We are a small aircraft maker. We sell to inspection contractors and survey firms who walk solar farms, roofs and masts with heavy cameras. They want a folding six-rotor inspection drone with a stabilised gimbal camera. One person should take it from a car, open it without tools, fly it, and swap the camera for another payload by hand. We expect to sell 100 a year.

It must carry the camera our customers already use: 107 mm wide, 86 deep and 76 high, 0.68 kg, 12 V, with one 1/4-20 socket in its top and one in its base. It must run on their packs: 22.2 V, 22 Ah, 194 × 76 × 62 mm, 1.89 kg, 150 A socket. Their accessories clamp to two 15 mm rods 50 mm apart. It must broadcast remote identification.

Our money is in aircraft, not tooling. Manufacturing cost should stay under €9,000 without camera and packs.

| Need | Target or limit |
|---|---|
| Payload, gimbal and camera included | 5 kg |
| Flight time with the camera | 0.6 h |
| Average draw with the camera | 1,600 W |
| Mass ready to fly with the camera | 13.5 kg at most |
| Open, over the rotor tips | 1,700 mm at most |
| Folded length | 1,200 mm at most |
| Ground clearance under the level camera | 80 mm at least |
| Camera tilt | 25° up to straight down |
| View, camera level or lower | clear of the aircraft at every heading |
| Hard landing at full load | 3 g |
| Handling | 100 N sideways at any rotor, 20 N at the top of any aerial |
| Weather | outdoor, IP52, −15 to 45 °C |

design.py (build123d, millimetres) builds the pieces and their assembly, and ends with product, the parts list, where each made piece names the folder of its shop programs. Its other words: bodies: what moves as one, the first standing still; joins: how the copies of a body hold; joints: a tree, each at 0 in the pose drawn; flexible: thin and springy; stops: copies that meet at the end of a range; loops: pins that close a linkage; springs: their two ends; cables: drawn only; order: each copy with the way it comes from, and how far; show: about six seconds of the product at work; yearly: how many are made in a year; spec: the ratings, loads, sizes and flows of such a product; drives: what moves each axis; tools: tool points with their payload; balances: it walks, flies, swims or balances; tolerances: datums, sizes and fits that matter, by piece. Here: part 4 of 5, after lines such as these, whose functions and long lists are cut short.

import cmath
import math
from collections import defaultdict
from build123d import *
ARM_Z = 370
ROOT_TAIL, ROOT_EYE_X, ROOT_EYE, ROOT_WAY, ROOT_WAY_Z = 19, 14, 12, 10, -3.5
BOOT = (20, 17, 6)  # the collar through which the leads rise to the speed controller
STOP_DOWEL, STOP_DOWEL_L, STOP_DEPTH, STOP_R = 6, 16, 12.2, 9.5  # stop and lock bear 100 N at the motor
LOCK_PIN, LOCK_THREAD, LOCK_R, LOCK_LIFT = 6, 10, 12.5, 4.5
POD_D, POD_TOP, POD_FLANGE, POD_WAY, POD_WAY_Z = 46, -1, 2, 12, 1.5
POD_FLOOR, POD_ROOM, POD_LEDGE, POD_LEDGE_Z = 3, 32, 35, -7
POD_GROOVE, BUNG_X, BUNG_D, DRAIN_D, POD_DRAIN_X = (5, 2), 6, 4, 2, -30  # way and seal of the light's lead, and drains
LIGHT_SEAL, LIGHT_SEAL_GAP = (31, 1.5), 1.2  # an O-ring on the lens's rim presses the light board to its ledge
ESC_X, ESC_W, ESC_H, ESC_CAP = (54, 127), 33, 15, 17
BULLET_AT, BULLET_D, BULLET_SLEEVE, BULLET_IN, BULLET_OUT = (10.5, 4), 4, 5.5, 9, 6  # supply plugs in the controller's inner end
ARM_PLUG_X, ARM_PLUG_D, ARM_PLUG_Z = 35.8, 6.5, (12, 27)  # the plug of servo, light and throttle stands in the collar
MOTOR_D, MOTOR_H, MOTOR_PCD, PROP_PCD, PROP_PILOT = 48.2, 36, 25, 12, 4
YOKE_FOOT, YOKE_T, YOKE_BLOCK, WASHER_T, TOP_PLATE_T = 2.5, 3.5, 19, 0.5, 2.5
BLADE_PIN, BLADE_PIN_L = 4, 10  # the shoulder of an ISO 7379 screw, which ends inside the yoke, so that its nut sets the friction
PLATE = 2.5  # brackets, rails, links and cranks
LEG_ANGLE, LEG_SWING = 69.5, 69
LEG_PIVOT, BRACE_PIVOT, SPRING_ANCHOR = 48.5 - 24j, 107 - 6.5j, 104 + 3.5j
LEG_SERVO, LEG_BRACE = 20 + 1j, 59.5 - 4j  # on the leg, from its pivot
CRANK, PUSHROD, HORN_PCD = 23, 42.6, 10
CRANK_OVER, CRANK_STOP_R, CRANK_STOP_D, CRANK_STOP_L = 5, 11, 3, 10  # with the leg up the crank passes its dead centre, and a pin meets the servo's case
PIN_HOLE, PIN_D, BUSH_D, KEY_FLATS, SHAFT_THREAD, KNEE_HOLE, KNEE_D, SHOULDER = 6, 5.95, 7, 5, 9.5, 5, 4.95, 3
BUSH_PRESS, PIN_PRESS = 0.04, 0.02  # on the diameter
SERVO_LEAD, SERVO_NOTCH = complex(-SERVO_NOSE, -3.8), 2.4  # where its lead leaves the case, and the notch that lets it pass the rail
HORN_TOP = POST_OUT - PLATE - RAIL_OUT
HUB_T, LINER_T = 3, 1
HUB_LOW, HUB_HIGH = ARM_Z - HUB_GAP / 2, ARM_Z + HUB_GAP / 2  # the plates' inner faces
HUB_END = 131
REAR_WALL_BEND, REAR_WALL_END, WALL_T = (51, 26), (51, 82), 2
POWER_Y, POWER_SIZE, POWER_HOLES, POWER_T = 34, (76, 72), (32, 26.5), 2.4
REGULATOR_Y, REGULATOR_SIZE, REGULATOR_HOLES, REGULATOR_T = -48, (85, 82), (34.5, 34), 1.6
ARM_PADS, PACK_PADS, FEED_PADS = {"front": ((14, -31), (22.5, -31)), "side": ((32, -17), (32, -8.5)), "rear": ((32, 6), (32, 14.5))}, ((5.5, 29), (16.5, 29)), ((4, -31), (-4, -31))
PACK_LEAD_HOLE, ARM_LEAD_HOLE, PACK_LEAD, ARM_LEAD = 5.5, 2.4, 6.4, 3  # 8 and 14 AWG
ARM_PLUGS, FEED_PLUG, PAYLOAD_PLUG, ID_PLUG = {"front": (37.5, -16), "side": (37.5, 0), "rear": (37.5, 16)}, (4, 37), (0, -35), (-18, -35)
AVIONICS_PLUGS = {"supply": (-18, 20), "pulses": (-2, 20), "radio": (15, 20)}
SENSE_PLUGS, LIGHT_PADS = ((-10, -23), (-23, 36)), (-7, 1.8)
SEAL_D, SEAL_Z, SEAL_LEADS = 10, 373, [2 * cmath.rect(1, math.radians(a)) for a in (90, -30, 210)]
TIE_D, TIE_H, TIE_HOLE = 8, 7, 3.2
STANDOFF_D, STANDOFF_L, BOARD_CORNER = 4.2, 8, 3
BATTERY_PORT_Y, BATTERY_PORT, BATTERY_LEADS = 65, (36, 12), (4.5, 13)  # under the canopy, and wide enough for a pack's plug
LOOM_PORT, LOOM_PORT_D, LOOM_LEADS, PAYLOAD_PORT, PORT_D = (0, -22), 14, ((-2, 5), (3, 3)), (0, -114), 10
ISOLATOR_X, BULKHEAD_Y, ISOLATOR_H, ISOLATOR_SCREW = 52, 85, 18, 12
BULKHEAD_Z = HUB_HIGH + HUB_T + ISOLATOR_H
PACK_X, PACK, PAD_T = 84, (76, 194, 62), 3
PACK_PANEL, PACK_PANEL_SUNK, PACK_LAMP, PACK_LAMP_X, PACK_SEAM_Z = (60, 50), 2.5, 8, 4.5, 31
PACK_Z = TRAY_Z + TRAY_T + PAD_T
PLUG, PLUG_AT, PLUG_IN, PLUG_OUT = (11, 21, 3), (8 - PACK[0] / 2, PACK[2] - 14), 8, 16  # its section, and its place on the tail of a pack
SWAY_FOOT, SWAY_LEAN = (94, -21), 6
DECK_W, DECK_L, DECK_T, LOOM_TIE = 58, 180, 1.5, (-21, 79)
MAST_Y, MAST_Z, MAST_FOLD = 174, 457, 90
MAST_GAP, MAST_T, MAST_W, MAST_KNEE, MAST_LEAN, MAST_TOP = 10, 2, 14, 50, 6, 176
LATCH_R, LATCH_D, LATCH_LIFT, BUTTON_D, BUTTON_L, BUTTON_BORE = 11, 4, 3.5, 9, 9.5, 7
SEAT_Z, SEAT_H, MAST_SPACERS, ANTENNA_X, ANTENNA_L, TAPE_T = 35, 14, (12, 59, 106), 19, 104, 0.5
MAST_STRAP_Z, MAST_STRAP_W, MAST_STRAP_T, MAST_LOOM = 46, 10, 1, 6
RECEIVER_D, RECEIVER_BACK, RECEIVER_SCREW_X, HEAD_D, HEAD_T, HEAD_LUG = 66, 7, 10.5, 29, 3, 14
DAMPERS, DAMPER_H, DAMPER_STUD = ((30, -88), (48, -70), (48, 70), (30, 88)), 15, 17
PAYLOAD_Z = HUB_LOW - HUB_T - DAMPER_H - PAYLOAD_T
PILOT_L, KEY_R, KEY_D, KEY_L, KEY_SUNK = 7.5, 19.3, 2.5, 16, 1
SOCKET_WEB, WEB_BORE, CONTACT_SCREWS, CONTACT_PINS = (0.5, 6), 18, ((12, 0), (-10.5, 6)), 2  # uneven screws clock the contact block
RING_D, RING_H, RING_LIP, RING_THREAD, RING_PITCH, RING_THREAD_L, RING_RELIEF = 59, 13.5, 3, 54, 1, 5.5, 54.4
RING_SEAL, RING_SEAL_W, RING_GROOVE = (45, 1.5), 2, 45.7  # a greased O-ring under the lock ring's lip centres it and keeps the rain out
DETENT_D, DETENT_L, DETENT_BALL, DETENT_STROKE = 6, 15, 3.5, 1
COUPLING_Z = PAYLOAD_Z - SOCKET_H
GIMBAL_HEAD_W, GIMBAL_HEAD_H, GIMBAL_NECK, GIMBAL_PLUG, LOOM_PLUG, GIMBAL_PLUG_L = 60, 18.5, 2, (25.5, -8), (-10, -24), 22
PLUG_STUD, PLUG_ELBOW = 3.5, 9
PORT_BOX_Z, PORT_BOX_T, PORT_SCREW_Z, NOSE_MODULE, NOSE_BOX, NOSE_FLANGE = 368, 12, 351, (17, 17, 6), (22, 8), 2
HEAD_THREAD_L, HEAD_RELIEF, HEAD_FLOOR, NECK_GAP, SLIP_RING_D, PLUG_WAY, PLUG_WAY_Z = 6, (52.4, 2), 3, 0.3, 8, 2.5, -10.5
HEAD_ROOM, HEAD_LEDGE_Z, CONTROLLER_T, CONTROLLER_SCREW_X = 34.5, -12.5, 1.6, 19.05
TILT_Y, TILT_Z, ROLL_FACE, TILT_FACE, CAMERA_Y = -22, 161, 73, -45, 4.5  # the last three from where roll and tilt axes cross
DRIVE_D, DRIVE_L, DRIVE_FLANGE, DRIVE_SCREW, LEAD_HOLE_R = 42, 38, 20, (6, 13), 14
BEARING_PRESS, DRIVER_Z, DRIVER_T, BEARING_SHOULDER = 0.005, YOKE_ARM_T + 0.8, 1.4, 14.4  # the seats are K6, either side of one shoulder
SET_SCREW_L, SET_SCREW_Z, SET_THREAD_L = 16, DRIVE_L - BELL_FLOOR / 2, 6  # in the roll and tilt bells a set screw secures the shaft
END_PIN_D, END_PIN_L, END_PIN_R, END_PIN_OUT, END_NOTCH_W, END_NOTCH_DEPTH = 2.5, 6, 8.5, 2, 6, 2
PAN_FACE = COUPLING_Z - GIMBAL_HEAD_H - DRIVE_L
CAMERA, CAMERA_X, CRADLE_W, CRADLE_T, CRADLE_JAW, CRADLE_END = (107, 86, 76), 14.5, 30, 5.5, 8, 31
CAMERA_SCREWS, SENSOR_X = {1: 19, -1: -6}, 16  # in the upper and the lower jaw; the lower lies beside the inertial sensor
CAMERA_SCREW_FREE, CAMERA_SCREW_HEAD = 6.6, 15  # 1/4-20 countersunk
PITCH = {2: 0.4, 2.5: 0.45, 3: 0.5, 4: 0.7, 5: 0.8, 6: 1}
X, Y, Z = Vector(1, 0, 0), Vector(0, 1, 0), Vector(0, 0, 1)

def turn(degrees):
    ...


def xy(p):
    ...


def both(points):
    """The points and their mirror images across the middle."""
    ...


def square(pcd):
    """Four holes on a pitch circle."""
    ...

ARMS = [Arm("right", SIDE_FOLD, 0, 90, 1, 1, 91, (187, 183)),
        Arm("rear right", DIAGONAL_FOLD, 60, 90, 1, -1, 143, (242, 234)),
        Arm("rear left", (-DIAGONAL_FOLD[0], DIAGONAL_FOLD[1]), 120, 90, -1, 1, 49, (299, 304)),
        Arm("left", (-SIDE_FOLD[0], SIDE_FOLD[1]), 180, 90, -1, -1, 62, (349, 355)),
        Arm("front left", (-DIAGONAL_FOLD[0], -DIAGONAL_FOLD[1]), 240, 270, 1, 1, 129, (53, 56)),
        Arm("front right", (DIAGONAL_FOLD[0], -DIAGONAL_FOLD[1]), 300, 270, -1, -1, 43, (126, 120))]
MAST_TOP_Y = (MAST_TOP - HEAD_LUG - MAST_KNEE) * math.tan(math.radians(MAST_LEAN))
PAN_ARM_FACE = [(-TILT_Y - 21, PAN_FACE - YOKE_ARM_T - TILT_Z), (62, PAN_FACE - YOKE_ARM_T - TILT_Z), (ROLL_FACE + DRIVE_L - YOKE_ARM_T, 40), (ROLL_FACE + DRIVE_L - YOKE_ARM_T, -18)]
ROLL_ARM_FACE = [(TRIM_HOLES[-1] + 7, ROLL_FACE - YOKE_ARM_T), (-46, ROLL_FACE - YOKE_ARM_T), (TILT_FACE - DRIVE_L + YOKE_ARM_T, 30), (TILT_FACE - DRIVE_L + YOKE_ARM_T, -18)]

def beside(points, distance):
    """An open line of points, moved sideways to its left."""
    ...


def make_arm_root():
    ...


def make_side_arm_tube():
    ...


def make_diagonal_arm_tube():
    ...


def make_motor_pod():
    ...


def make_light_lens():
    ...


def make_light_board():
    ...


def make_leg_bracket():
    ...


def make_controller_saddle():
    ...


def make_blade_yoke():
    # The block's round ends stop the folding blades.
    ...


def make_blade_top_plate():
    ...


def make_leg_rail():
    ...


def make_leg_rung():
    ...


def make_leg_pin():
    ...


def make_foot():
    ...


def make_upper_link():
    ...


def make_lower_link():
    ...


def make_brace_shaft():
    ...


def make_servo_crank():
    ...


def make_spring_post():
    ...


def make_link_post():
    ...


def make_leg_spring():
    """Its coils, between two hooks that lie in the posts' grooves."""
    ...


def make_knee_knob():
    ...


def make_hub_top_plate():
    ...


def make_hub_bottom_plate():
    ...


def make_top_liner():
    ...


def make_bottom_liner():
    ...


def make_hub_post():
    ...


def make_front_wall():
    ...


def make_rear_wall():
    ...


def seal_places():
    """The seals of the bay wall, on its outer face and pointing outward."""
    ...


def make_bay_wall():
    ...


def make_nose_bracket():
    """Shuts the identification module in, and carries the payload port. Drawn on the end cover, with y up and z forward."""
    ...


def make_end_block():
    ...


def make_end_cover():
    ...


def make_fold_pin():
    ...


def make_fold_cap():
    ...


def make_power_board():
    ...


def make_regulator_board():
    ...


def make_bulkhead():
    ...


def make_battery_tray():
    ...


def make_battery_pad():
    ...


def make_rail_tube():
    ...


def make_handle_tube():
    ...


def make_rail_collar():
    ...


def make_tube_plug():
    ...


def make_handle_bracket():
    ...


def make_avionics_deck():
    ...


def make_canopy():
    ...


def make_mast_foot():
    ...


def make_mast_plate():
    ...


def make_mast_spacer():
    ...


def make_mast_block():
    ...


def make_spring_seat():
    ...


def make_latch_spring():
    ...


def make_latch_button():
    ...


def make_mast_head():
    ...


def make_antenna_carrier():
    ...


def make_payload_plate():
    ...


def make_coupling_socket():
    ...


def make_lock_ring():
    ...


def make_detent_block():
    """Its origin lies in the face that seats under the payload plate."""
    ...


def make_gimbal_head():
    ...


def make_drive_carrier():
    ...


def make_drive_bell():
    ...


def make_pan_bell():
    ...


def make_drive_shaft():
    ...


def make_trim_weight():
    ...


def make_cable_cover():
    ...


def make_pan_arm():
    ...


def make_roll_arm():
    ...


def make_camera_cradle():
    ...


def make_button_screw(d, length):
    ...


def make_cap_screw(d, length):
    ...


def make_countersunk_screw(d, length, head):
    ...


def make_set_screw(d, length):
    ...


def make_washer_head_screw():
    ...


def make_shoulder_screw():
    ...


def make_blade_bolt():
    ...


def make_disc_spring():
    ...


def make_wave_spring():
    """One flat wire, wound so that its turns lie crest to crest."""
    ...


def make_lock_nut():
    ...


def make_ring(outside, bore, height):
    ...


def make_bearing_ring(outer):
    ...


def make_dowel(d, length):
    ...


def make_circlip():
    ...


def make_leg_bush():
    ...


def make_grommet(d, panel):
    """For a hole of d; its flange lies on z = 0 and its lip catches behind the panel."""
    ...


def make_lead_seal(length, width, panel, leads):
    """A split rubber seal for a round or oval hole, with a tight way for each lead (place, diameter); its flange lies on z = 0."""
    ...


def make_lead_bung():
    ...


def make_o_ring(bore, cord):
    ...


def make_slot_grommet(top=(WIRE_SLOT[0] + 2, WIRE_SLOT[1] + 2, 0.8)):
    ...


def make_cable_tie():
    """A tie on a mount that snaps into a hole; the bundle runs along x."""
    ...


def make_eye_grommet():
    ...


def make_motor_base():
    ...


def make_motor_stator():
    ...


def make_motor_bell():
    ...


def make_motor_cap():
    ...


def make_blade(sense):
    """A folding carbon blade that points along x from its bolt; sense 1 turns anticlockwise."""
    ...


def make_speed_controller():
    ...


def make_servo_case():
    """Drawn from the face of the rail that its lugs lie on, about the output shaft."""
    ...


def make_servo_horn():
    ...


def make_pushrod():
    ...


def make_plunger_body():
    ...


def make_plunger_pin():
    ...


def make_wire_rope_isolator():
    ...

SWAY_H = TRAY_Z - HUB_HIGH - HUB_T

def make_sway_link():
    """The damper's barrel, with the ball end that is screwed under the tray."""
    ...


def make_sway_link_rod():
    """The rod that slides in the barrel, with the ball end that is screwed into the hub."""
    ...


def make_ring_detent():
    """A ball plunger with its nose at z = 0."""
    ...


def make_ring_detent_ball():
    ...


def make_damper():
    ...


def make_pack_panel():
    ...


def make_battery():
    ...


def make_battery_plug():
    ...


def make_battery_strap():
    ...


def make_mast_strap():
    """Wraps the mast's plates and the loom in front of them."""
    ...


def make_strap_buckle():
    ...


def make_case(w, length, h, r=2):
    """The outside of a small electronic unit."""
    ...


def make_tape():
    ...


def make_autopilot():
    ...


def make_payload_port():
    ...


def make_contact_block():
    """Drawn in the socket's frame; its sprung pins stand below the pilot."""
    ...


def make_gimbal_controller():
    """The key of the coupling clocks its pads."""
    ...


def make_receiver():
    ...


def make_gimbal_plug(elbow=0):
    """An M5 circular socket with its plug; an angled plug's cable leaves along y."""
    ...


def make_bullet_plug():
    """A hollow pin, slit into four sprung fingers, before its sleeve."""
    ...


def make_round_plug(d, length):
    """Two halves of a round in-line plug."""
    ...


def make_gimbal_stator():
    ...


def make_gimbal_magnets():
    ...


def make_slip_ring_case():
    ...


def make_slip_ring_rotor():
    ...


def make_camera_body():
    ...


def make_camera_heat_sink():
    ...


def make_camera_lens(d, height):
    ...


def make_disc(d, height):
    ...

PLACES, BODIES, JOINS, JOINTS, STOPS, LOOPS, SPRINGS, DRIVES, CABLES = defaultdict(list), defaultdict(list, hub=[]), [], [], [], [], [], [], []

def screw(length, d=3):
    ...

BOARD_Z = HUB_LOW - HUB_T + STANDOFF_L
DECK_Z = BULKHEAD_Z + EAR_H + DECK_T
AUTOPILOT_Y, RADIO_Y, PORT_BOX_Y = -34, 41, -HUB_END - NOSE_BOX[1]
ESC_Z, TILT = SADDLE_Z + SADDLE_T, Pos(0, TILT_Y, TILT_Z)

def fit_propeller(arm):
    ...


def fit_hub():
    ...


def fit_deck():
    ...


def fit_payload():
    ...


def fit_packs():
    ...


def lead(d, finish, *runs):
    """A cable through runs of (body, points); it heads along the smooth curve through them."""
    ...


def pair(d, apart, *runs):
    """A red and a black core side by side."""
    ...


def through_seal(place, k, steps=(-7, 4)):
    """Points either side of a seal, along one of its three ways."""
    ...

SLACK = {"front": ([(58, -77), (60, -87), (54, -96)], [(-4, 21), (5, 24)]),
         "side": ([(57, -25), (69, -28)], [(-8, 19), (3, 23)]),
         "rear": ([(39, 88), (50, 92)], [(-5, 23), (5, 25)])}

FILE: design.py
def wire_arm(arm):
    body, e, s, reach, kind = f"{arm.name} arm", arm.eye, round(math.copysign(1, arm.fold[0])), round(arm.length), arm.kind
    pad_z, plug_z, high, esc_z = BOARD_Z + POWER_T, BOARD_Z + REGULATOR_T + 7, HUB_HIGH - 5, ESC_Z + BULLET_AT[1]
    seal, (on_hub, by_root) = seal_places()[kind, s], SLACK[kind]

    def on_arm(*points):
        return [arm.point(*p) for p in points]

    def into_root(start, k):
        """From a board, through one way of the seal, and in at the root's eye."""
        way = SEAL_LEADS[k]
        lane, z = way.real * s * (-1 if kind != "rear" else 1), way.imag + ROOT_WAY_Z
        level = SEAL_Z - ARM_Z + way.imag
        loop = [(s * x, y, ARM_Z + level + lane * 0.9) for x, y in on_hub]
        inside = [*((x, e * y, level - 2 + lane * 0.9) for x, y in by_root), (ROOT_EYE_X - 0.5 - lane * 0.6, e * 14, way.imag + lane * 0.6), (ROOT_EYE_X + 2.5 - lane * 0.6, e * (4 - lane * 0.6), z + 2), (26, -e * lane, z)]
        return ("hub", [*start, *through_seal(seal, k), *loop]), (body, on_arm(*inside)), -e * lane

    for k, ((x, y), finish) in enumerate(zip(ARM_PADS[kind], ("red rubber", "black rubber")), 1):
        x, y = s * x, POWER_Y + y
        over = {"front": [(x + s * 2, y - 9, high - 1), (x + s * 3.5, y - 20, high), (s * (21 + 4 * k), -58, high), (s * (26 + 2 * k), -72 - 1.5 * k, high - 2)],
                "side": [(x - s * 3 * k, y - 9, high - 1), (s * (31 - 3 * k), -8, high - 1), (s * (33 - 2 * k), -17 - k, high - 3)],
                "rear": [(x + s * 3 * (k - 1), y + 8, high - 2)]}[kind]
        *way, w = into_root([(x, y, pad_z), (x, y, pad_z + 3), *over], k)
        side = math.copysign(1, w)
        lead(ARM_LEAD, finish, *way, (body, on_arm((35, w, -4), (41, w, 3), (41.5, w, 13), (42, side * 4, 19), (44, side * 9, esc_z - 0.5), (ESC_X[0] - BULLET_OUT, side * BULLET_AT[0], esc_z))))
    x, y = s * ARM_PLUGS[kind][0], REGULATOR_Y + ARM_PLUGS[kind][1]
    over = {"front": [(x - s * 4, y - 6, high + 1)], "side": [(x - s * 3, y + 10, high + 2), (x - s * 5, y + 22, high + 1)], "rear": [(x + s * 3, y + 8, high + 2), (s * 40.5, 0, high + 2), (s * 40, 52, high + 1)]}[kind]
    *way, _ = into_root([(x, y, plug_z), (x, y, plug_z + 2.5), *over], 0)
    lead(ARM_LEAD, "black plastic", *way, (body, on_arm((32, 0, -0.5), (ARM_PLUG_X - 0.3, 0, 5), (ARM_PLUG_X, 0, ARM_PLUG_Z[0]))))

    def from_plug(w, *points):
        return on_arm((ARM_PLUG_X, w, ARM_PLUG_Z[1]), (ARM_PLUG_X + 1, w, ARM_PLUG_Z[1] + 3.5), *points)

    lead(1.5, "yellow plastic", (body, from_plug(e * 1.6, (41, e * 6, 32), (48, e * 8, 30), (ESC_X[0], e * 8, 29))))
    servo_end = [LEG_PIVOT + p * turn(-LEG_ANGLE) for p in (1 - 9j, 7.5 - 6j, LEG_SERVO + SERVO_LEAD)]
    lead(1.5, "black plastic", (body, from_plug(0, (41, 0, 30), (43.5, 0, 22), (45, 0, 12), (44.5, 0, -3), (41, 0, -12), (37.5, 0, -20))), (f"{arm.name} leg", on_arm(*((p.real, 0, p.imag) for p in servo_end))))
    under_motor, bung = POD_TOP - 1, reach + BUNG_X  # a turn of slack lets the board come out for the motor's screws
    pair(0.9, arm.way(0, 1, 0), (body, from_plug(-e * 1.6, (41, -e * 2, 29), (43.5, -e * 2, 21), (45, -e * 1.6, 12), (45.5, -e * 1.5, 1), (51, -e, -3), (66, 0, -3), (107, 0, -1), (reach - 85, 0, -2), (reach - 30, 0, under_motor),
                                                 (bung - 3, 0, under_motor), (bung, 0, -3.5), (bung + 1, 2, -5.5), (reach + 5, 7, -6), (reach - 2, 8, -5.8), (reach - 1, 0, -5), (reach - 2, -7, -5.8), (reach - 7, -4, -5.5), (reach + LIGHT_PADS[0], 0, POD_LEDGE_Z))))
    for w, z in ((-3, 2.5), (0, 4.8), (3, 2.5)):
        lead(2.6, "black rubber", (body, on_arm((ESC_X[1], 2.3 * w, esc_z + 3), (ESC_X[1] + 3, 2.2 * w, esc_z + 2.3), (135, 1.2 * w, 18), (137.5 - abs(w) * 0.7, 0.75 * w, 10), (144, w, z - 1), (170, w, z), (reach - 80, w, z), (reach - MOTOR_D / 2, w, z + 1))))


def wire_body():
    pad_z, plug_z, high = BOARD_Z + POWER_T, BOARD_Z + REGULATOR_T + 6, HUB_HIGH - 5
    tail, window = PACK[1] / 2 + PLUG_OUT, BULKHEAD_Z + 11

    def on_regulator(x, y):
        return x, REGULATOR_Y + y, plug_z

    for s in (1, -1):  # the packs' leads hang in a drip loop behind the bulkhead, and rise through its window
        plug = s * PACK_X + PLUG_AT[0]
        for (x, y), way, finish, k in zip(PACK_PADS, BATTERY_LEADS, ("red rubber", "black rubber"), (-1, 1)):
            top = PACK_Z + PLUG_AT[1] - 5 * k
            down = [(plug - 2, tail + 17 - 3 * k, top - 16), (46 - 4 * k, tail + 17, 432)] if s > 0 else [(plug + 14, tail + 17 - 3 * k, top - 16), (-62 - 4 * k, tail + 15, 434 - 4 * k)]
            lead(PACK_LEAD, finish, ("hub", [(plug, tail, top), *down, (s * (29 + 4 * k), tail + 4, window - 8), (s * (19 + 4 * k), BULKHEAD_Y + 13, window - 3), (s * (14 + 4 * k), BULKHEAD_Y, window),
                                             (s * (way + 1), BATTERY_PORT_Y + 5, window - 8), (s * way, BATTERY_PORT_Y, HUB_HIGH + 6), (s * way, BATTERY_PORT_Y, HUB_HIGH - 3), (s * x, POWER_Y + y, pad_z)]))
    for (x, y), finish in zip(FEED_PADS, ("red rubber", "black rubber")):
        end = math.copysign(FEED_PLUG[0], x), REGULATOR_Y + FEED_PLUG[1]
        lead(2.4, finish, ("hub", [(x, POWER_Y + y, pad_z), (x, POWER_Y + y - 2, pad_z + 5), (end[0], end[1] + 2, pad_z + 5), (*end, BOARD_Z + REGULATOR_T)]))
    (xa, ya), (xb, yb) = SENSE_PLUGS
    lead(1.5, "black plastic", ("hub", [(xa, POWER_Y + ya, plug_z), (xa - 2, POWER_Y + ya - 4, plug_z + 3), (xb + 2, REGULATOR_Y + yb + 4, plug_z + 3), on_regulator(xb, yb)]))
    (loom_x, loom_d), (video_x, video_d) = LOOM_LEADS
    joined, parted = (loom_x, LOOM_PORT[1], high + 1), (loom_x, -2, DECK_Z + 3)
    for x, y in AVIONICS_PLUGS.values():
        lead(2.5, "black plastic", ("hub", [on_regulator(x, y), (0.8 * x, REGULATOR_Y + y + 1, high - 2), joined]))
    lead(loom_d, "black braid", ("hub", [joined, (loom_x, LOOM_PORT[1], HUB_HIGH + 6), (loom_x, LOOM_PORT[1] + 7, HUB_HIGH + 24), (loom_x, -2, DECK_Z - 14), parted, (loom_x, -6, DECK_Z + 12), (loom_x, AUTOPILOT_Y + 19, DECK_Z + 17)]))
    lead(2, "black plastic", ("hub", [parted, (loom_x - 2, 0, DECK_Z + 7), (-6, RADIO_Y - 35, DECK_Z + 8)]))
    lead(2.5, "black plastic", ("hub", [(12, AUTOPILOT_Y + 19, DECK_Z + 12), (12, -4, DECK_Z + 11), (11, RADIO_Y - 35, DECK_Z + 8)]))

    def down_the_mast(x, y, z):
        """From the mast's strap to the canopy's slot, in a bow with the slack that the fold takes up."""
        return (("mast", [(x, MAST_Y - 11 + y, MAST_Z + MAST_STRAP_Z + 6), (x - 1, MAST_Y - 11.2 + y, MAST_Z + MAST_STRAP_Z - 6), (x - 7, MAST_Y - 17, 486 + z)]),
                ("hub", [(x - 28, 151, 473 + z), (x - 45, 136, 459 + z), (x - 23, 124, 451 + z), (x - 2, 106, 453 + z)]))

    top = MAST_Z + MAST_TOP + HEAD_T
    lead(MAST_LOOM, "black braid", ("mast", [(-2, MAST_Y + MAST_TOP_Y - 13, top + 1.5), (-2, MAST_Y - 1, top - 22), (1, MAST_Y - 6, 570)]), *down_the_mast(0, 0, 0),
         ("hub", [(-12, 85, DECK_Z + TIE_H), (*LOOM_TIE, DECK_Z + TIE_H), (-20, 50, DECK_Z + 5), (-18, 5, DECK_Z + 8), (-12, AUTOPILOT_Y + 19, DECK_Z + 12)]))
    for s in (1, -1):
        lead(1.6, "black plastic", ("mast", [(s * (ANTENNA_X + 3), MAST_Y + 1, 517), (s * (ANTENNA_X + 1), MAST_Y - 2, 512), (s * 11, MAST_Y - 9, 514)]), down_the_mast(s * 4.4, 1.5, 2)[0],
             down_the_mast(s * 2, 0, 4.5)[1], ("hub", [(s * 3, 90, DECK_Z + 10), (s * 6, RADIO_Y + 35, DECK_Z + 8)]))

    nose = seal_places()["nose"]

    def to_the_belly(k):
        x = through_seal(nose, k)[0].X
        return [*through_seal(nose, k), (x, PAYLOAD_PORT[1] + 6, HUB_LOW + 10), (x, PAYLOAD_PORT[1], HUB_LOW + 2), (x, PAYLOAD_PORT[1], HUB_LOW - 5)]

    lead(ARM_LEAD, "black plastic", ("hub", [on_regulator(*ID_PLUG), (ID_PLUG[0] + 5, REGULATOR_Y + ID_PLUG[1] + 1, high), *through_seal(nose, 0, (-5, 4)), (0, -116, ARM_Z + 1), (0, -HUB_END + 5, ARM_Z), (0, -HUB_END, ARM_Z)]))
    lead(ARM_LEAD, "black plastic", ("hub", [on_regulator(*PAYLOAD_PLUG), *to_the_belly(1)[1:], (2, -103, PAYLOAD_Z + 8), (2, -60, PAYLOAD_Z + 12), (1, -14, PAYLOAD_Z + 11), (0, 0, PAYLOAD_Z - 2), (0, 0, COUPLING_Z + SOCKET_WEB[0])]))
    # Ethernet, from the radio to the payload port; a slack bow under the deck lets that float
    lead(video_d, "blue plastic", ("hub", [(4, RADIO_Y - 35, DECK_Z + 9), (4, 0, DECK_Z + 6), (video_x + 1, -1, DECK_Z - 6), (video_x + 1, 5, DECK_Z - 25), (video_x, LOOM_PORT[1] + 8, HUB_HIGH + 21), (video_x, LOOM_PORT[1], HUB_HIGH + 6), (video_x, LOOM_PORT[1], HUB_HIGH - 2),
                                           (video_x, LOOM_PORT[1] - 9, high - 1), (-3, -70, high), *to_the_belly(2), (-2, -124, PORT_BOX_Z - 25), (-2, PORT_BOX_Y, PORT_BOX_Z - 26)]))
    plug_end, (x, y) = COUPLING_Z - GIMBAL_HEAD_H + GIMBAL_NECK - GIMBAL_PLUG_L, LOOM_PLUG
    port = PORT_BOX_Y - PORT_BOX_T / 2
    lead(5.5, "black braid", ("hub", [(2.5, port, PORT_BOX_Z - 29), (2.5, port + 2, 320), (-2, -120, 295), (-10, -75, 284), (x, y - PLUG_ELBOW, plug_end + 5)]))
    lead(3, "black braid", ("hub", [(-3, port, PORT_BOX_Z - 29), (-3, port + 2, 320), (-8, -120, 296), (-17, -75, 284), (-23, -35, plug_end - 4), (-GIMBAL_PLUG[0], GIMBAL_PLUG[1] - 9, plug_end - 7), (-GIMBAL_PLUG[0], GIMBAL_PLUG[1], plug_end)]))
    way_z, on_controller = COUPLING_Z + PLUG_WAY_Z, COUPLING_Z + HEAD_LEDGE_Z + CONTROLLER_T
    for (x, y), inward, across in [((s * GIMBAL_PLUG[0], GIMBAL_PLUG[1]), -s * X, Y) for s in (1, -1)] + [(LOOM_PLUG, Y, X)]:
        start = Vector(x, y, way_z)
        pair(0.8, across, ("hub", [start - Z * 2.5, start + inward * 2 + Z * 0.1, start + inward * 7 + Z * 0.4, Vector(x, y, on_controller) + inward * 11]))
    pair(1, Y, ("hub", [(3, 0, COUPLING_Z + HEAD_LEDGE_Z), (2, 0, COUPLING_Z + HEAD_LEDGE_Z - 1), (0, 0, COUPLING_Z - GIMBAL_HEAD_H + HEAD_FLOOR + 1)]))
    pair(1, X, ("hub", [(0, -8, COUPLING_Z + HEAD_LEDGE_Z), (0, -7.5, COUPLING_Z - 20), (0, -7.5, PAN_FACE + DRIVE_L - DRIVER_Z)]))
    pan, roll = [(0, y, z) for y, z in beside(PAN_ARM_FACE, 2)], [(x, y, 0) for x, y in beside(ROLL_ARM_FACE, -2)]

    def along(line):
        """Points in a groove, either side of its two bends."""
        a, b, c, d = map(Vector, line)
        return [p + (q - p).normalized() * far for p, q, steps in ((b, a, (12, 5)), (b, c, (5, 12, 20)), (c, b, (20, 12, 5)), (c, d, (5, 12))) for far in steps]

    def on_gimbal(*points):
        return [TILT.position + p for p in map(Vector, points)]

    # The bus runs from the slip ring to the roll driver, on to the tilt driver, and to the camera.
    roll_board, tilt_board, low = ROLL_FACE + DRIVE_L - DRIVER_Z, TILT_FACE - DRIVE_L + DRIVER_Z, -CAMERA[2] / 2
    pair(1, X, ("pan yoke", [(0, 0, COUPLING_Z - GIMBAL_HEAD_H - 15), (0, 0, PAN_FACE), *on_gimbal((0, 6 - TILT_Y, pan[0][2]), *along(pan), (0, pan[3][1], 11), (0, roll_board, 7))]))
    pair(1, Z, ("pan yoke", on_gimbal((4, roll_board, 0), (2, roll_board + 1, 0), (0, roll_board - 2, 0))),
         ("roll yoke", on_gimbal((0, ROLL_FACE + 20, 0), (0, ROLL_FACE, 0), (-6, roll[0][1], 0), *along(roll), (roll[3][0], 11, 0), (tilt_board, 7, 0))))
    pair(1, Z, ("roll yoke", on_gimbal((tilt_board, 4, 0), (tilt_board - 1, 2, 0), (tilt_board + 2, 0, 0))), ("camera", on_gimbal((TILT_FACE - 20, 0, 0), (CAMERA_X - CAMERA[0] / 2, 0, 0))))
    pair(1, Y, ("camera", on_gimbal((-14, -18, low), (-9, -18, low - 9), (SENSOR_X - 11.5, -18, low - 12))))


fit_hub()
fit_deck()
fit_payload()
for each in ARMS:
    fit_propeller(each)
    wire_arm(each)
fit_packs()
wire_body()


def copies(piece, shape):
    return [shape.moved(place) for place in PLACES[piece]]


if __name__ == "__main__":
    assembly = Compound(children=[
        *copies("Arm root", make_arm_root()),  # Arm root
        *copies("Side arm tube", make_side_arm_tube()),  # Side arm tube
        *copies("Diagonal arm tube", make_diagonal_arm_tube()),  # Diagonal arm tube
        *copies("Motor pod", make_motor_pod()),  # Motor pod
        *copies("Light lens", make_light_lens()),  # Light lens
        *copies("Light board", make_light_board()),  # Light board
        *copies("Tail light board", make_light_board()),  # Tail light board
        *copies("Leg bracket", make_leg_bracket()),  # Leg bracket
        *copies("Controller saddle", make_controller_saddle()),  # Controller saddle
        *copies("Blade yoke", make_blade_yoke()),  # Blade yoke
        *copies("Blade top plate", make_blade_top_plate()),  # Blade top plate
        *copies("Leg rail", make_leg_rail()),  # Leg rail
        *copies("Leg rung", make_leg_rung()),  # Leg rung
        *copies("Leg pin", make_leg_pin()),  # Leg pin
        *copies("Foot", make_foot()),  # Foot
        *copies("Upper link", make_upper_link()),  # Upper link
        *copies("Lower link", make_lower_link()),  # Lower link
        *copies("Brace shaft", make_brace_shaft()),  # Brace shaft
        *copies("Servo crank", make_servo_crank()),  # Servo crank
        *copies("Spring post", make_spring_post()),  # Spring post
        *copies("Link post", make_link_post()),  # Link post
        *copies("Leg spring", make_leg_spring()),  # Leg spring
        *copies("Knee knob", make_knee_knob()),  # Knee knob
        *copies("Hub top plate", make_hub_top_plate()),  # Hub top plate
        *copies("Hub bottom plate", make_hub_bottom_plate()),  # Hub bottom plate
        *copies("Top liner", make_top_liner()),  # Top liner
        *copies("Bottom liner", make_bottom_liner()),  # Bottom liner
        *copies("Hub post", make_hub_post()),  # Hub post
        *copies("Front wall", make_front_wall()),  # Front wall
        *copies("Rear wall", make_rear_wall()),  # Rear wall
        *copies("Bay wall", make_bay_wall()),  # Bay wall
        *copies("Nose bracket", make_nose_bracket()),  # Nose bracket
        *copies("End block", make_end_block()),  # End block
        *copies("End cover", make_end_cover()),  # End cover
        *copies("Fold pin", make_fold_pin()),  # Fold pin
        *copies("Fold cap", make_fold_cap()),  # Fold cap
        *copies("Power board", make_power_board()),  # Power board
        *copies("Regulator board", make_regulator_board()),  # Regulator board
        *copies("Bulkhead", make_bulkhead()),  # Bulkhead
        *copies("Battery tray", make_battery_tray()),  # Battery tray
        *copies("Battery pad", make_battery_pad()),  # Battery pad
        *copies("Rail tube", make_rail_tube()),  # Rail tube
        *copies("Rail collar", make_rail_collar()),  # Rail collar
        *copies("Handle tube", make_handle_tube()),  # Handle tube
        *copies("Tube plug", make_tube_plug()),  # Tube plug
        *copies("Handle bracket", make_handle_bracket()),  # Handle bracket
        *copies("Avionics deck", make_avionics_deck()),  # Avionics deck
        *copies("Canopy", make_canopy()),  # Canopy
        *copies("Mast foot", make_mast_foot()),  # Mast foot
        *copies("Mast plate", make_mast_plate()),  # Mast plate
        *copies("Mast spacer", make_mast_spacer()),  # Mast spacer
        *copies("Mast block", make_mast_block()),  # Mast block
        *copies("Spring seat", make_spring_seat()),  # Spring seat
        *copies("Latch spring", make_latch_spring()),  # Latch spring
        *copies("Latch button", make_latch_button()),  # Latch button
        *copies("Mast head", make_mast_head()),  # Mast head
        *copies("Antenna carrier", make_antenna_carrier()),  # Antenna carrier
        *copies("Payload plate", make_payload_plate()),  # Payload plate
        *copies("Coupling socket", make_coupling_socket()),  # Coupling socket
        *copies("Lock ring", make_lock_ring()),  # Lock ring
        *copies("Gimbal head", make_gimbal_head()),  # Gimbal head
        *copies("Drive carrier", make_drive_carrier()),  # Drive carrier
        *copies("Drive bell", make_drive_bell()),  # Drive bell
        *copies("Pan bell", make_pan_bell()),  # Pan bell
        *copies("Drive shaft", make_drive_shaft()),  # Drive shaft
        *copies("Trim weight", make_trim_weight()),  # Trim weight
        *copies("Pan arm", make_pan_arm()),  # Pan arm
        *copies("Roll arm", make_roll_arm()),  # Roll arm
        *copies("Cable cover", make_cable_cover()),  # Cable cover
        *copies("Camera cradle", make_camera_cradle()),  # Camera cradle
        *copies("Detent block", make_detent_block()),  # Detent block
        *copies("Button screw M3x5, thread lock", make_button_screw(3, 5)),  # Button screw M3x5, thread lock
        *copies("Button screw M3x6, thread lock", make_button_screw(3, 6)),  # Button screw M3x6, thread lock
        *copies("Button screw M3x8, thread lock", make_button_screw(3, 8)),  # Button screw M3x8, thread lock
        *copies("Button screw M3x10, thread lock", make_button_screw(3, 10)),  # Button screw M3x10, thread lock
        *copies("Button screw M3x14, thread lock", make_button_screw(3, 14)),  # Button screw M3x14, thread lock
        *copies("Button screw M3x16, thread lock", make_button_screw(3, 16)),  # Button screw M3x16, thread lock
        *copies("Button screw M3x20, thread lock", make_button_screw(3, 20)),  # Button screw M3x20, thread lock
        *copies("Button screw M3x30, thread lock", make_button_screw(3, 30)),  # Button screw M3x30, thread lock
        *copies("Button screw M4x10, thread lock", make_button_screw(4, 10)),  # Button screw M4x10, thread lock
        *copies("Button screw M2.5x6, nylon patch", make_button_screw(2.5, 6)),  # Button screw M2.5x6, nylon patch
        *copies("Cap screw M2x5, thread lock", make_cap_screw(2, 5)),  # Cap screw M2x5, thread lock
        *copies("Cap screw M2x8, thread lock", make_cap_screw(2, 8)),  # Cap screw M2x8, thread lock
        *copies("Set screw, thread lock", make_set_screw(2.5, SET_SCREW_L)),  # Set screw, thread lock
        *copies("Blade bolt", make_blade_bolt()),  # Blade bolt
        *copies("Lock nut", make_lock_nut()),  # Lock nut
        *copies("Blade washer", make_ring(8, BLADE_PIN + 0.1, WASHER_T)),  # Blade washer
        *copies("Propeller screw, thread lock", make_countersunk_screw(3, 20, 6.72)),  # Propeller screw, thread lock
        *copies("Cradle screw, thread lock", make_countersunk_screw(3, 10, 6.72)),  # Cradle screw, thread lock
        *copies("Bell screw, thread lock", make_countersunk_screw(3, 12, 6.72)),  # Bell screw, thread lock
        *copies("Camera screw", make_countersunk_screw(6.35, 16, CAMERA_SCREW_HEAD - 0.1)),  # Camera screw
        *copies("Washer head screw, thread lock", make_washer_head_screw()),  # Washer head screw, thread lock
        *copies("Shoulder screw, thread lock", make_shoulder_screw()),  # Shoulder screw, thread lock
        *copies("Stop dowel", make_dowel(STOP_DOWEL - 0.02, STOP_DOWEL_L)),  # Stop dowel
        *copies("Latch pin", make_dowel(LATCH_D, 28)),  # Latch pin
        *copies("Coupling key", make_dowel(KEY_D, KEY_L)),  # Coupling key
        *copies("Crank stop pin", make_dowel(CRANK_STOP_D, CRANK_STOP_L)),  # Crank stop pin
        *copies("End stop pin", make_dowel(END_PIN_D, END_PIN_L)),  # End stop pin
        *copies("Board standoff", make_ring(STANDOFF_D, 3, STANDOFF_L)),  # Board standoff
        *copies("Gimbal bearing outer ring", make_bearing_ring(True)),  # Gimbal bearing outer ring
        *copies("Gimbal bearing inner ring", make_bearing_ring(False)),  # Gimbal bearing inner ring
        *copies("Circlip", make_circlip()),  # Circlip
        *copies("Wave spring", make_wave_spring()),  # Wave spring
        *copies("Disc spring", make_disc_spring()),  # Disc spring
        *copies("Leg bush", make_leg_bush()),  # Leg bush
        *copies("Knee bush", make_ring(PIN_HOLE + BUSH_PRESS, KNEE_HOLE, PLATE)),  # Knee bush
        *copies("Pack lead seal", make_lead_seal(*BATTERY_PORT, LINER_T, [(at, PACK_LEAD) for at in both((x, 0) for x in BATTERY_LEADS)])),  # Pack lead seal
        *copies("Loom seal", make_lead_seal(LOOM_PORT_D, LOOM_PORT_D, LINER_T, [((x, 0), d) for x, d in LOOM_LEADS])),  # Loom seal
        *copies("Arm lead seal", make_lead_seal(SEAL_D, SEAL_D, WALL_T, [(xy(at), ARM_LEAD) for at in SEAL_LEADS])),  # Arm lead seal
        *copies("Lead bung", make_lead_bung()),  # Lead bung
        *copies("Small grommet", make_grommet(PORT_D, LINER_T)),  # Small grommet
        *copies("Eye grommet", make_eye_grommet()),  # Eye grommet
        *copies("Slot grommet", make_slot_grommet()),  # Slot grommet
        *copies("Lead boot", make_slot_grommet(BOOT)),  # Lead boot
        *copies("Cable tie", make_cable_tie()),  # Cable tie
        *copies("Ring seal", make_o_ring(*RING_SEAL)),  # Ring seal
        *copies("Light seal", make_o_ring(*LIGHT_SEAL)),  # Light seal
        *copies("Antenna tape", make_tape()),  # Antenna tape
        *copies("Motor base", make_motor_base()),  # Motor base
        *copies("Motor stator", make_motor_stator()),  # Motor stator
        *copies("Motor bearing", make_ring(15, 6, 5)),  # Motor bearing
        *copies("Motor bell", make_motor_bell()),  # Motor bell
        *copies("Motor cap", make_motor_cap()),  # Motor cap
        *copies("Blade CCW", make_blade(1)),  # Blade CCW
        *copies("Blade CW", make_blade(-1)),  # Blade CW
        *copies("Speed controller", make_speed_controller()),  # Speed controller
        *copies("Bullet plug", make_bullet_plug()),  # Bullet plug
        *copies("Arm plug", make_round_plug(ARM_PLUG_D, ARM_PLUG_Z[1] - ARM_PLUG_Z[0])),  # Arm plug
        *copies("Leg servo", make_servo_case()),  # Leg servo
        *copies("Servo horn", make_servo_horn()),  # Servo horn
        *copies("Pushrod", make_pushrod()),  # Pushrod
        *copies("Lock plunger", make_plunger_body()),  # Lock plunger
        *copies("Lock plunger pin", make_plunger_pin()),  # Lock plunger pin
        *copies("Wire rope isolator", make_wire_rope_isolator()),  # Wire rope isolator

        *copies("Sway link", make_sway_link()),  # Sway link
        *copies("Sway link rod", make_sway_link_rod()),  # Sway link rod
        *copies("Ring detent", make_ring_detent()),  # Ring detent
        *copies("Ring detent ball", make_ring_detent_ball()),  # Ring detent ball
        *copies("Payload damper", make_damper()),  # Payload damper
        *copies("Battery", make_battery()),  # Battery
        *copies("Pack panel", make_pack_panel()),  # Pack panel
        *copies("Charge lamp", make_disc(PACK_LAMP, 0.3)),  # Charge lamp
        *copies("Battery plug", make_battery_plug()),  # Battery plug
        *copies("Battery strap", make_battery_strap()),  # Battery strap
        *copies("Strap buckle", make_strap_buckle()),  # Strap buckle
        *copies("Mast strap", make_mast_strap()),  # Mast strap
        *copies("Autopilot", make_autopilot()),  # Autopilot
        *copies("Radio", make_case(30, 70, 15)),  # Radio
        *copies("Remote ID module", make_case(*NOSE_MODULE)),  # Remote ID module
        *copies("Antenna", make_case(ANTENNA_L, 11, 6, 4)),  # Antenna
        *copies("Satellite receiver", make_receiver()),  # Satellite receiver
        *copies("Payload port", make_payload_port()),  # Payload port
        *copies("Payload contacts", make_contact_block()),  # Payload contacts
        *copies("Gimbal controller", make_gimbal_controller()),  # Gimbal controller
        *copies("Gimbal plug", make_gimbal_plug()),  # Gimbal plug
        *copies("Angled gimbal plug", make_gimbal_plug(PLUG_ELBOW)),  # Angled gimbal plug
        *copies("Gimbal motor stator", make_gimbal_stator()),  # Gimbal motor stator
        *copies("Gimbal motor magnets", make_gimbal_magnets()),  # Gimbal motor magnets
        *copies("Encoder magnet", make_ring(12, 8.06, 2)),  # Encoder magnet
        *copies("Encoder and driver board", make_ring(18.9, 6, DRIVER_T)),  # Encoder and driver board
        *copies("Slip ring", make_slip_ring_case()),  # Slip ring
        *copies("Slip ring rotor", make_slip_ring_rotor()),  # Slip ring rotor
        *copies("Inertial sensor", make_case(23, 36, 9)),  # Inertial sensor
        *copies("Camera", make_camera_body()),  # Camera
        *copies("Camera heat sink", make_camera_heat_sink()),  # Camera heat sink
        *copies("Zoom lens", make_camera_lens(38, 3)),  # Zoom lens
        *copies("Wide lens", make_camera_lens(21, 3)),  # Wide lens
        *copies("Thermal lens ring", make_ring(41, 37, 9)),  # Thermal lens ring
        *copies("Thermal window", make_disc(37, 8)),  # Thermal window
        *copies("Range finder window", make_case(16, 24, 1)),  # Range finder window
    ])

AL, HARD_AL, SHEET_AL, TUBE_AL, STAINLESS = "aluminium 6061-T6", "aluminium 7075-T6", "aluminium 5052-H32", "aluminium 6063-T6", "stainless steel 303"
BLUE, BLACK, RED, CARBON, ORANGE = (f"{colour} anodised" for colour in ("#0b9ad8", "#17191c", "#d5313e", "#232628", "#dc8a3a"))
BLADE, BLACK_PLASTIC, STEEL = "#45494b plastic", "#17191c plastic", "stainless steel"
MOTOR = "brushless outrunner motor 4215, 465 rpm/V, 22.2 V 1375 W, sensorless"
SERVO = "programmable digital metal-gear micro servo 7.4 V, 0.42 N m, 180 degrees, with settable end points, overload cut-off, potentiometer and disc horn"
GIMBAL_MOTOR = "frameless gimbal motor 3310, 12 V 10 W"
PLUNGER = "spring-loaded index plunger M10 x 1 without rest position, hardened 6 mm pin, thread lock"
SWAY_DAMPER = "miniature telescopic oil damper with M3 ball ends, 32 mm extended, 8 mm stroke, 50 N s/m, thread lock"
DETENT = "spring ball plunger M6 x 15 with hexagon socket, 3.5 mm ball, 1 mm stroke, 19 to 28 N, thread lock"
PACK_NAME = "lithium-ion battery pack 6S 22.2 V 22 Ah with protection, thermistor and 150 A socket"
STRAP, SLIP_RING = "battery strap 20 mm with buckle", "slip ring capsule 8 mm, 18 ways of 1 A, for Ethernet"
CAMERA_NAME = "zoom, wide and thermal camera with range finder, 12 V 12 W"


def made(name, material, finish, **more):
    return {name: {"folder": name.lower().replace(" ", "_"), "material": material, "finish": finish, **more}}


def standard(name, finish=STEEL):
    return {"bought": name, "finish": finish}


def unit(name, finish, grams, material, threads=None):
    return {"bought": name, "finish": finish, "grams": grams, "material": material, **({"threads": threads} if threads else {})}


def thread(d, start, end, male=False, pitch=None):
    return {"male": male, "d": d, "pitch": pitch or PITCH[d], "from": start, "to": end}


def for_all(part, value):
    return {f"{arm.name} {part}": value for arm in ARMS}


SPREAD = {f"{arm.name} blade {k + 1}": round(-fold) for arm in ARMS for k, fold in enumerate(arm.folds)}

product = {
    "name": "Folding hexacopter inspection drone with gimbal camera",
    "yearly": 100,
    "pieces": {
        **made("Arm root", HARD_AL, BLUE),
        **made("Side arm tube", TUBE_AL, CARBON),
        **made("Diagonal arm tube", TUBE_AL, CARBON),
        **made("Motor pod", AL, BLUE),
        **made("Light lens", "PC", "clear"),
        **made("Light board", "FR4", "white plastic"),
        **made("Tail light board", "FR4", "white plastic"),
        **made("Leg bracket", HARD_AL, BLACK),
        **made("Controller saddle", AL, BLACK),
        **made("Blade yoke", HARD_AL, BLACK),
        **made("Blade top plate", HARD_AL, "aluminium"),
        **made("Leg rail", HARD_AL, BLACK),
        **made("Leg rung", AL, BLACK),
        **made("Leg pin", STAINLESS, "stainless steel"),
        **made("Foot", "acetal (POM)", BLACK_PLASTIC),
        **made("Upper link", HARD_AL, BLACK),
        **made("Lower link", HARD_AL, BLACK),
        **made("Brace shaft", STAINLESS, "stainless steel"),
        **made("Servo crank", HARD_AL, BLACK),
        **made("Spring post", AL, "aluminium"),
        **made("Link post", AL, "aluminium"),
        **made("Leg spring", "stainless steel 304", "stainless steel"),
        **made("Knee knob", AL, RED),
        **made("Hub top plate", HARD_AL, BLUE),
        **made("Hub bottom plate", HARD_AL, BLUE),
        **made("Top liner", "acetal (POM)", "#c9ced2 plastic"),
        **made("Bottom liner", "acetal (POM)", BLACK_PLASTIC),
        **made("Hub post", AL, BLUE),
        **made("Front wall", "PA12", BLACK_PLASTIC),
        **made("Rear wall", "PA12", BLACK_PLASTIC),
        **made("Bay wall", "PA12", BLACK_PLASTIC),
        **made("Nose bracket", "PA12", BLACK_PLASTIC),
        **made("End block", AL, BLACK),
        **made("End cover", SHEET_AL, BLACK),
        **made("Fold pin", STAINLESS, "stainless steel"),
        **made("Fold cap", AL, BLACK),
        **made("Power board", "FR4", "green plastic"),
        **made("Regulator board", "FR4", "green plastic"),
        **made("Bulkhead", AL, BLACK),
        **made("Battery tray", SHEET_AL, BLACK),
        **made("Battery pad", "rubber EPDM", "black rubber"),
        **made("Rail tube", TUBE_AL, CARBON),
        **made("Rail collar", "rubber EPDM", "black rubber"),
        **made("Handle tube", TUBE_AL, CARBON),
        **made("Tube plug", AL, BLACK),
        **made("Handle bracket", SHEET_AL, BLACK),
        **made("Avionics deck", SHEET_AL, BLACK),
        **made("Canopy", "ASA", "#0a52c8 paint"),
        **made("Mast foot", AL, BLUE),
        **made("Mast plate", HARD_AL, BLACK),
        **made("Mast spacer", STAINLESS, "stainless steel"),
        **made("Mast block", AL, BLACK),
        **made("Spring seat", AL, BLACK),
        **made("Latch spring", "stainless steel 304", "stainless steel"),
        **made("Latch button", AL, RED),
        **made("Mast head", AL, BLACK),
        **made("Antenna carrier", "PA12", BLACK_PLASTIC),
        **made("Payload plate", HARD_AL, BLACK),
        **made("Coupling socket", AL, BLACK),
        **made("Lock ring", AL, RED, threads=[thread(RING_THREAD, (0, 0, 0), (0, 0, -RING_THREAD_L), False, RING_PITCH)]),
        **made("Gimbal head", AL, BLACK, threads=[thread(RING_THREAD, (0, 0, 0), (0, 0, -HEAD_THREAD_L), True, RING_PITCH)]),
        **made("Drive carrier", AL, BLACK),
        **made("Drive bell", AL, BLACK),
        **made("Pan bell", AL, BLACK),
        **made("Drive shaft", STAINLESS, "stainless steel"),
        **made("Trim weight", STAINLESS, "stainless steel"),
        **made("Pan arm", AL, BLACK),
        **made("Roll arm", AL, BLACK),
        **made("Cable cover", SHEET_AL, BLACK),
        **made("Camera cradle", AL, BLACK),
        **made("Detent block", AL, BLACK),
        **{screw(length): standard(f"ISO7380 M3x{length}") for length in (5, 6, 8, 10, 14, 16, 20, 30)},  # A2-70, as an M3x8 in each knee bears the landing
        "Button screw M4x10, thread lock": standard("ISO7380 M4x10"),
        "Button screw M2.5x6, nylon patch": standard("ISO7380 M2.5x6"),
        "Cap screw M2x5, thread lock": standard("ISO4762 M2x5"),
        "Cap screw M2x8, thread lock": standard("ISO4762 M2x8"),
        "Set screw, thread lock": standard("ISO4026 M2.5x16"),
        "Blade bolt": unit("shoulder screw ISO 7379 4 x 10, M3, class 12.9, black zinc flake", "black zinc flake", 2.2, "alloy steel 42CrMo4", [thread(3, (0, 0, -BLADE_PIN_L), (0, 0, -BLADE_PIN_L - 7), True)]),
        "Lock nut": standard("ISO10511 M3"),
        "Blade washer": unit("polyamide shim washer 4 x 8 x 0.5", "white plastic", 0.02, "PA6"),
        "Propeller screw, thread lock": standard("ISO10642 M3x20"),
        "Cradle screw, thread lock": standard("ISO10642 M3x10"),
        "Bell screw, thread lock": standard("ISO10642 M3x12"),
        "Camera screw": unit("countersunk screw 1/4-20 x 5/8, A2, nylon patch", STEEL, 4, "stainless steel 304", [thread(6.35, (0, 0, -4.5), (0, 0, -16), True, 1.27)]),
        "Washer head screw, thread lock": unit("button screw M3x8 with captive 9.5 washer, A2", STEEL, 1, "stainless steel 304", [thread(3, (0, 0, 0), (0, 0, -8), True)]),
        "Shoulder screw, thread lock": unit("low-head shoulder screw 5 x 3, M3, A2-70", STEEL, 1.1, "stainless steel 304", [thread(3, (0, 0, 0), (0, 0, -PLATE), True)]),
        "Stop dowel": unit("hardened pull dowel 6 x 16, slip fit", STEEL, 3, "stainless steel 420"),
        "Latch pin": standard("ISO2338 4x28"),
        "Coupling key": standard("ISO2338 2.5x16"),
        "Crank stop pin": standard("ISO2338 3x10"),
        "End stop pin": standard("ISO2338 2.5x6"),
        "Board standoff": {**standard("STANDOFF M3x8"), "material": "stainless steel 420"},
        "Gimbal bearing outer ring": standard("BEARING 688"),
        "Gimbal bearing inner ring": standard("BEARING 688"),
        "Circlip": {**unit("circlip DIN 471 8x0.8", STEEL, 0.2, "stainless spring steel 301"), "flexible": True},
        "Wave spring": {**unit("crest-to-crest wave spring 8.2 x 10.4 x 0.2, five turns of 3.5 waves, free height 2.8, 21 N/mm", STEEL, 0.25, "stainless spring steel 301"), "flexible": True},
        "Disc spring": {**unit("disc spring DIN 2093 12 x 4.2 x 0.6", STEEL, 0.5, "stainless spring steel 301"), "flexible": True},
        "Leg bush": unit("flanged polymer bush 6 x 7 x 2.9", "#55585a plastic", 0.1, "acetal (POM)"),
        "Knee bush": unit("plain polymer bush 5 x 6 x 2.5", "#55585a plastic", 0.05, "acetal (POM)"),
        "Pack lead seal": unit("split oval cable seal 36 x 12, four ways of 6.4", "black rubber", 1.2, "rubber EPDM"),
        "Loom seal": unit("split cable seal for a 14 hole, ways of 5 and 3", "black rubber", 0.7, "rubber EPDM"),
        "Arm lead seal": unit("split cable seal for a 10 hole, three ways of 3", "black rubber", 0.4, "rubber EPDM"),
        "Lead bung": unit("wire seal for a 4 hole, two cores", "black rubber", 0.05, "silicone"),
        "Small grommet": unit("grommet for a 10 hole in 1 mm sheet", "black rubber", 0.2, "rubber EPDM"),
        "Eye grommet": unit("push-in sleeve grommet for a 12 hole", "black rubber", 0.2, "rubber EPDM"),
        "Slot grommet": unit("push-in oval grommet for a 16 x 9 slot", "black rubber", 0.2, "rubber EPDM"),
        "Lead boot": unit("push-in oval sleeve grommet for a 16 x 9 slot", "black rubber", 1, "rubber EPDM"),
        "Cable tie": unit("push-mount cable tie 2.5 mm, for a 3.2 hole in sheet of 1 to 1.5 mm", BLACK_PLASTIC, 0.4, "PA6"),
        "Ring seal": {**standard("ORING 45x1.5", "black rubber"), "material": "rubber EPDM"},
        "Light seal": {**standard("ORING 31x1.5", "black rubber"), "material": "rubber EPDM"},
        "Antenna tape": unit("double-sided foam tape, 0.5 mm", "black rubber", 0.3, "foam"),
        "Motor base": unit(MOTOR, "aluminium", 29, AL, [thread(3, (*p, 0), (*p, 6.5)) for p in square(MOTOR_PCD)]),
        "Motor stator": unit(MOTOR, "copper", 100, "copper"),
        "Motor bearing": unit(MOTOR, STEEL, 4, "stainless steel 420"),
        "Motor bell": unit(MOTOR, BLACK, 41, "mild steel S235"),
        "Motor cap": unit(MOTOR, "aluminium", 17, AL, [thread(3, (*p, MOTOR_H), (*p, MOTOR_H - 7)) for p in square(PROP_PCD)]),
        "Blade CCW": unit("folding propeller blade 20.5 x 6.3, anticlockwise", BLADE, 20, "carbon fibre"),
        "Blade CW": unit("folding propeller blade 20.5 x 6.3, clockwise", BLADE, 20, "carbon fibre"),
        "Speed controller": unit("brushless speed controller 55 A, 6S, sensorless, sealed", BLACK, 78, AL),
        "Bullet plug": unit("sleeved bullet plug 4 mm with slit spring contact, 70 A", "#d23a30 plastic", 1.5, "brass C360"),
        "Arm plug": unit("sealed in-line plug and socket, keyed, six ways of 2 A", BLACK_PLASTIC, 2, "PA6"),
        "Leg servo": unit(SERVO, BLACK_PLASTIC, 21, "PA6-GF30"),
        "Servo horn": unit(SERVO, BLACK, 2, AL, [thread(2, (*p, HORN_TOP), (*p, HORN_TOP - 3)) for p in both([(HORN_PCD / 2, 0)])]),
        "Pushrod": unit("pushrod M2.5 with two bronze-lined rod ends, 43 mm", STEEL, 2.5, "stainless steel 304"),
        "Lock plunger": unit(PLUNGER, STEEL, 5, "stainless steel 303", [thread(LOCK_THREAD, (0, 0, 0), (0, 0, HUB_T), True, 1)]),
        "Lock plunger pin": unit(PLUNGER, BLACK_PLASTIC, 5, "stainless steel 420"),
        "Wire rope isolator": unit("compact wire rope isolator, 18 mm under load, 20 N/mm, 6 mm travel", STEEL, 11, AL, [thread(3, (0, 0, ISOLATOR_H), (0, 0, ISOLATOR_H - 5))]),
        "Sway link": unit(SWAY_DAMPER, "#45484b plastic", 2.5, AL, [thread(3, (SWAY_LEAN, 0, SWAY_H), (SWAY_LEAN, 0, SWAY_H - 5.5))]),
        "Sway link rod": unit(SWAY_DAMPER, STEEL, 2, "stainless steel 304", [thread(3, (0, 0, 0), (0, 0, -HUB_T), True)]),
        "Ring detent": unit(DETENT, STEEL, 2, "stainless steel 303", [thread(DETENT_D, (0, 0, DETENT_L), (0, 0, 0), True)]),
        "Ring detent ball": unit(DETENT, STEEL, 0.2, "stainless steel 420"),
        "Payload damper": unit("waisted silicone mount 16 x 15 with two M3 studs, thread lock", "#c8323c rubber", 4, "silicone", [thread(3, (0, 0, 0), (0, 0, HUB_T), True), thread(3, (0, 0, -DAMPER_H), (0, 0, -DAMPER_H - DAMPER_STUD), True)]),
        "Battery": unit(PACK_NAME, "#262c30 plastic", 1890, "PC"),
        "Pack panel": unit(PACK_NAME, "#0c0e10 plastic", 1.5, "PC"),
        "Charge lamp": unit(PACK_NAME, "#2c9a48 plastic", 0.1, "PC"),
        "Battery plug": unit("anti-spark plug, two poles, 150 A", "#d23a30 plastic", 20, "PA6"),
        "Battery strap": unit(STRAP, "black fabric", 10, "fabric"),
        "Strap buckle": unit(STRAP, STEEL, 4, "stainless steel 304"),
        "Mast strap": unit("hook-and-loop cable strap 10 mm", "black fabric", 0.5, "fabric"),
        "Autopilot": unit("autopilot 5 V 2.5 W with three inertial sensors and two barometers, on its carrier", "#e8731a plastic", 75, "PC"),
        "Radio": unit("control and video radio 2.4 GHz, 12 V 4 W", BLACK, 68, AL),
        "Remote ID module": unit("remote identification module 5 V 0.3 W", BLACK_PLASTIC, 8, "PC"),
        "Antenna": unit("blade antenna 2.4 GHz", BLACK_PLASTIC, 8, "PC"),
        "Satellite receiver": unit("satellite receiver with compass, CAN, 5 V 0.6 W", BLACK_PLASTIC, 49, "PC", [thread(2.5, (*p, 0), (*p, 5)) for p in both([(RECEIVER_SCREW_X, 0)])]),
        "Payload port": unit("payload socket box, Ethernet and serial, with two plugged leads", BLACK_PLASTIC, 10, "PA6"),
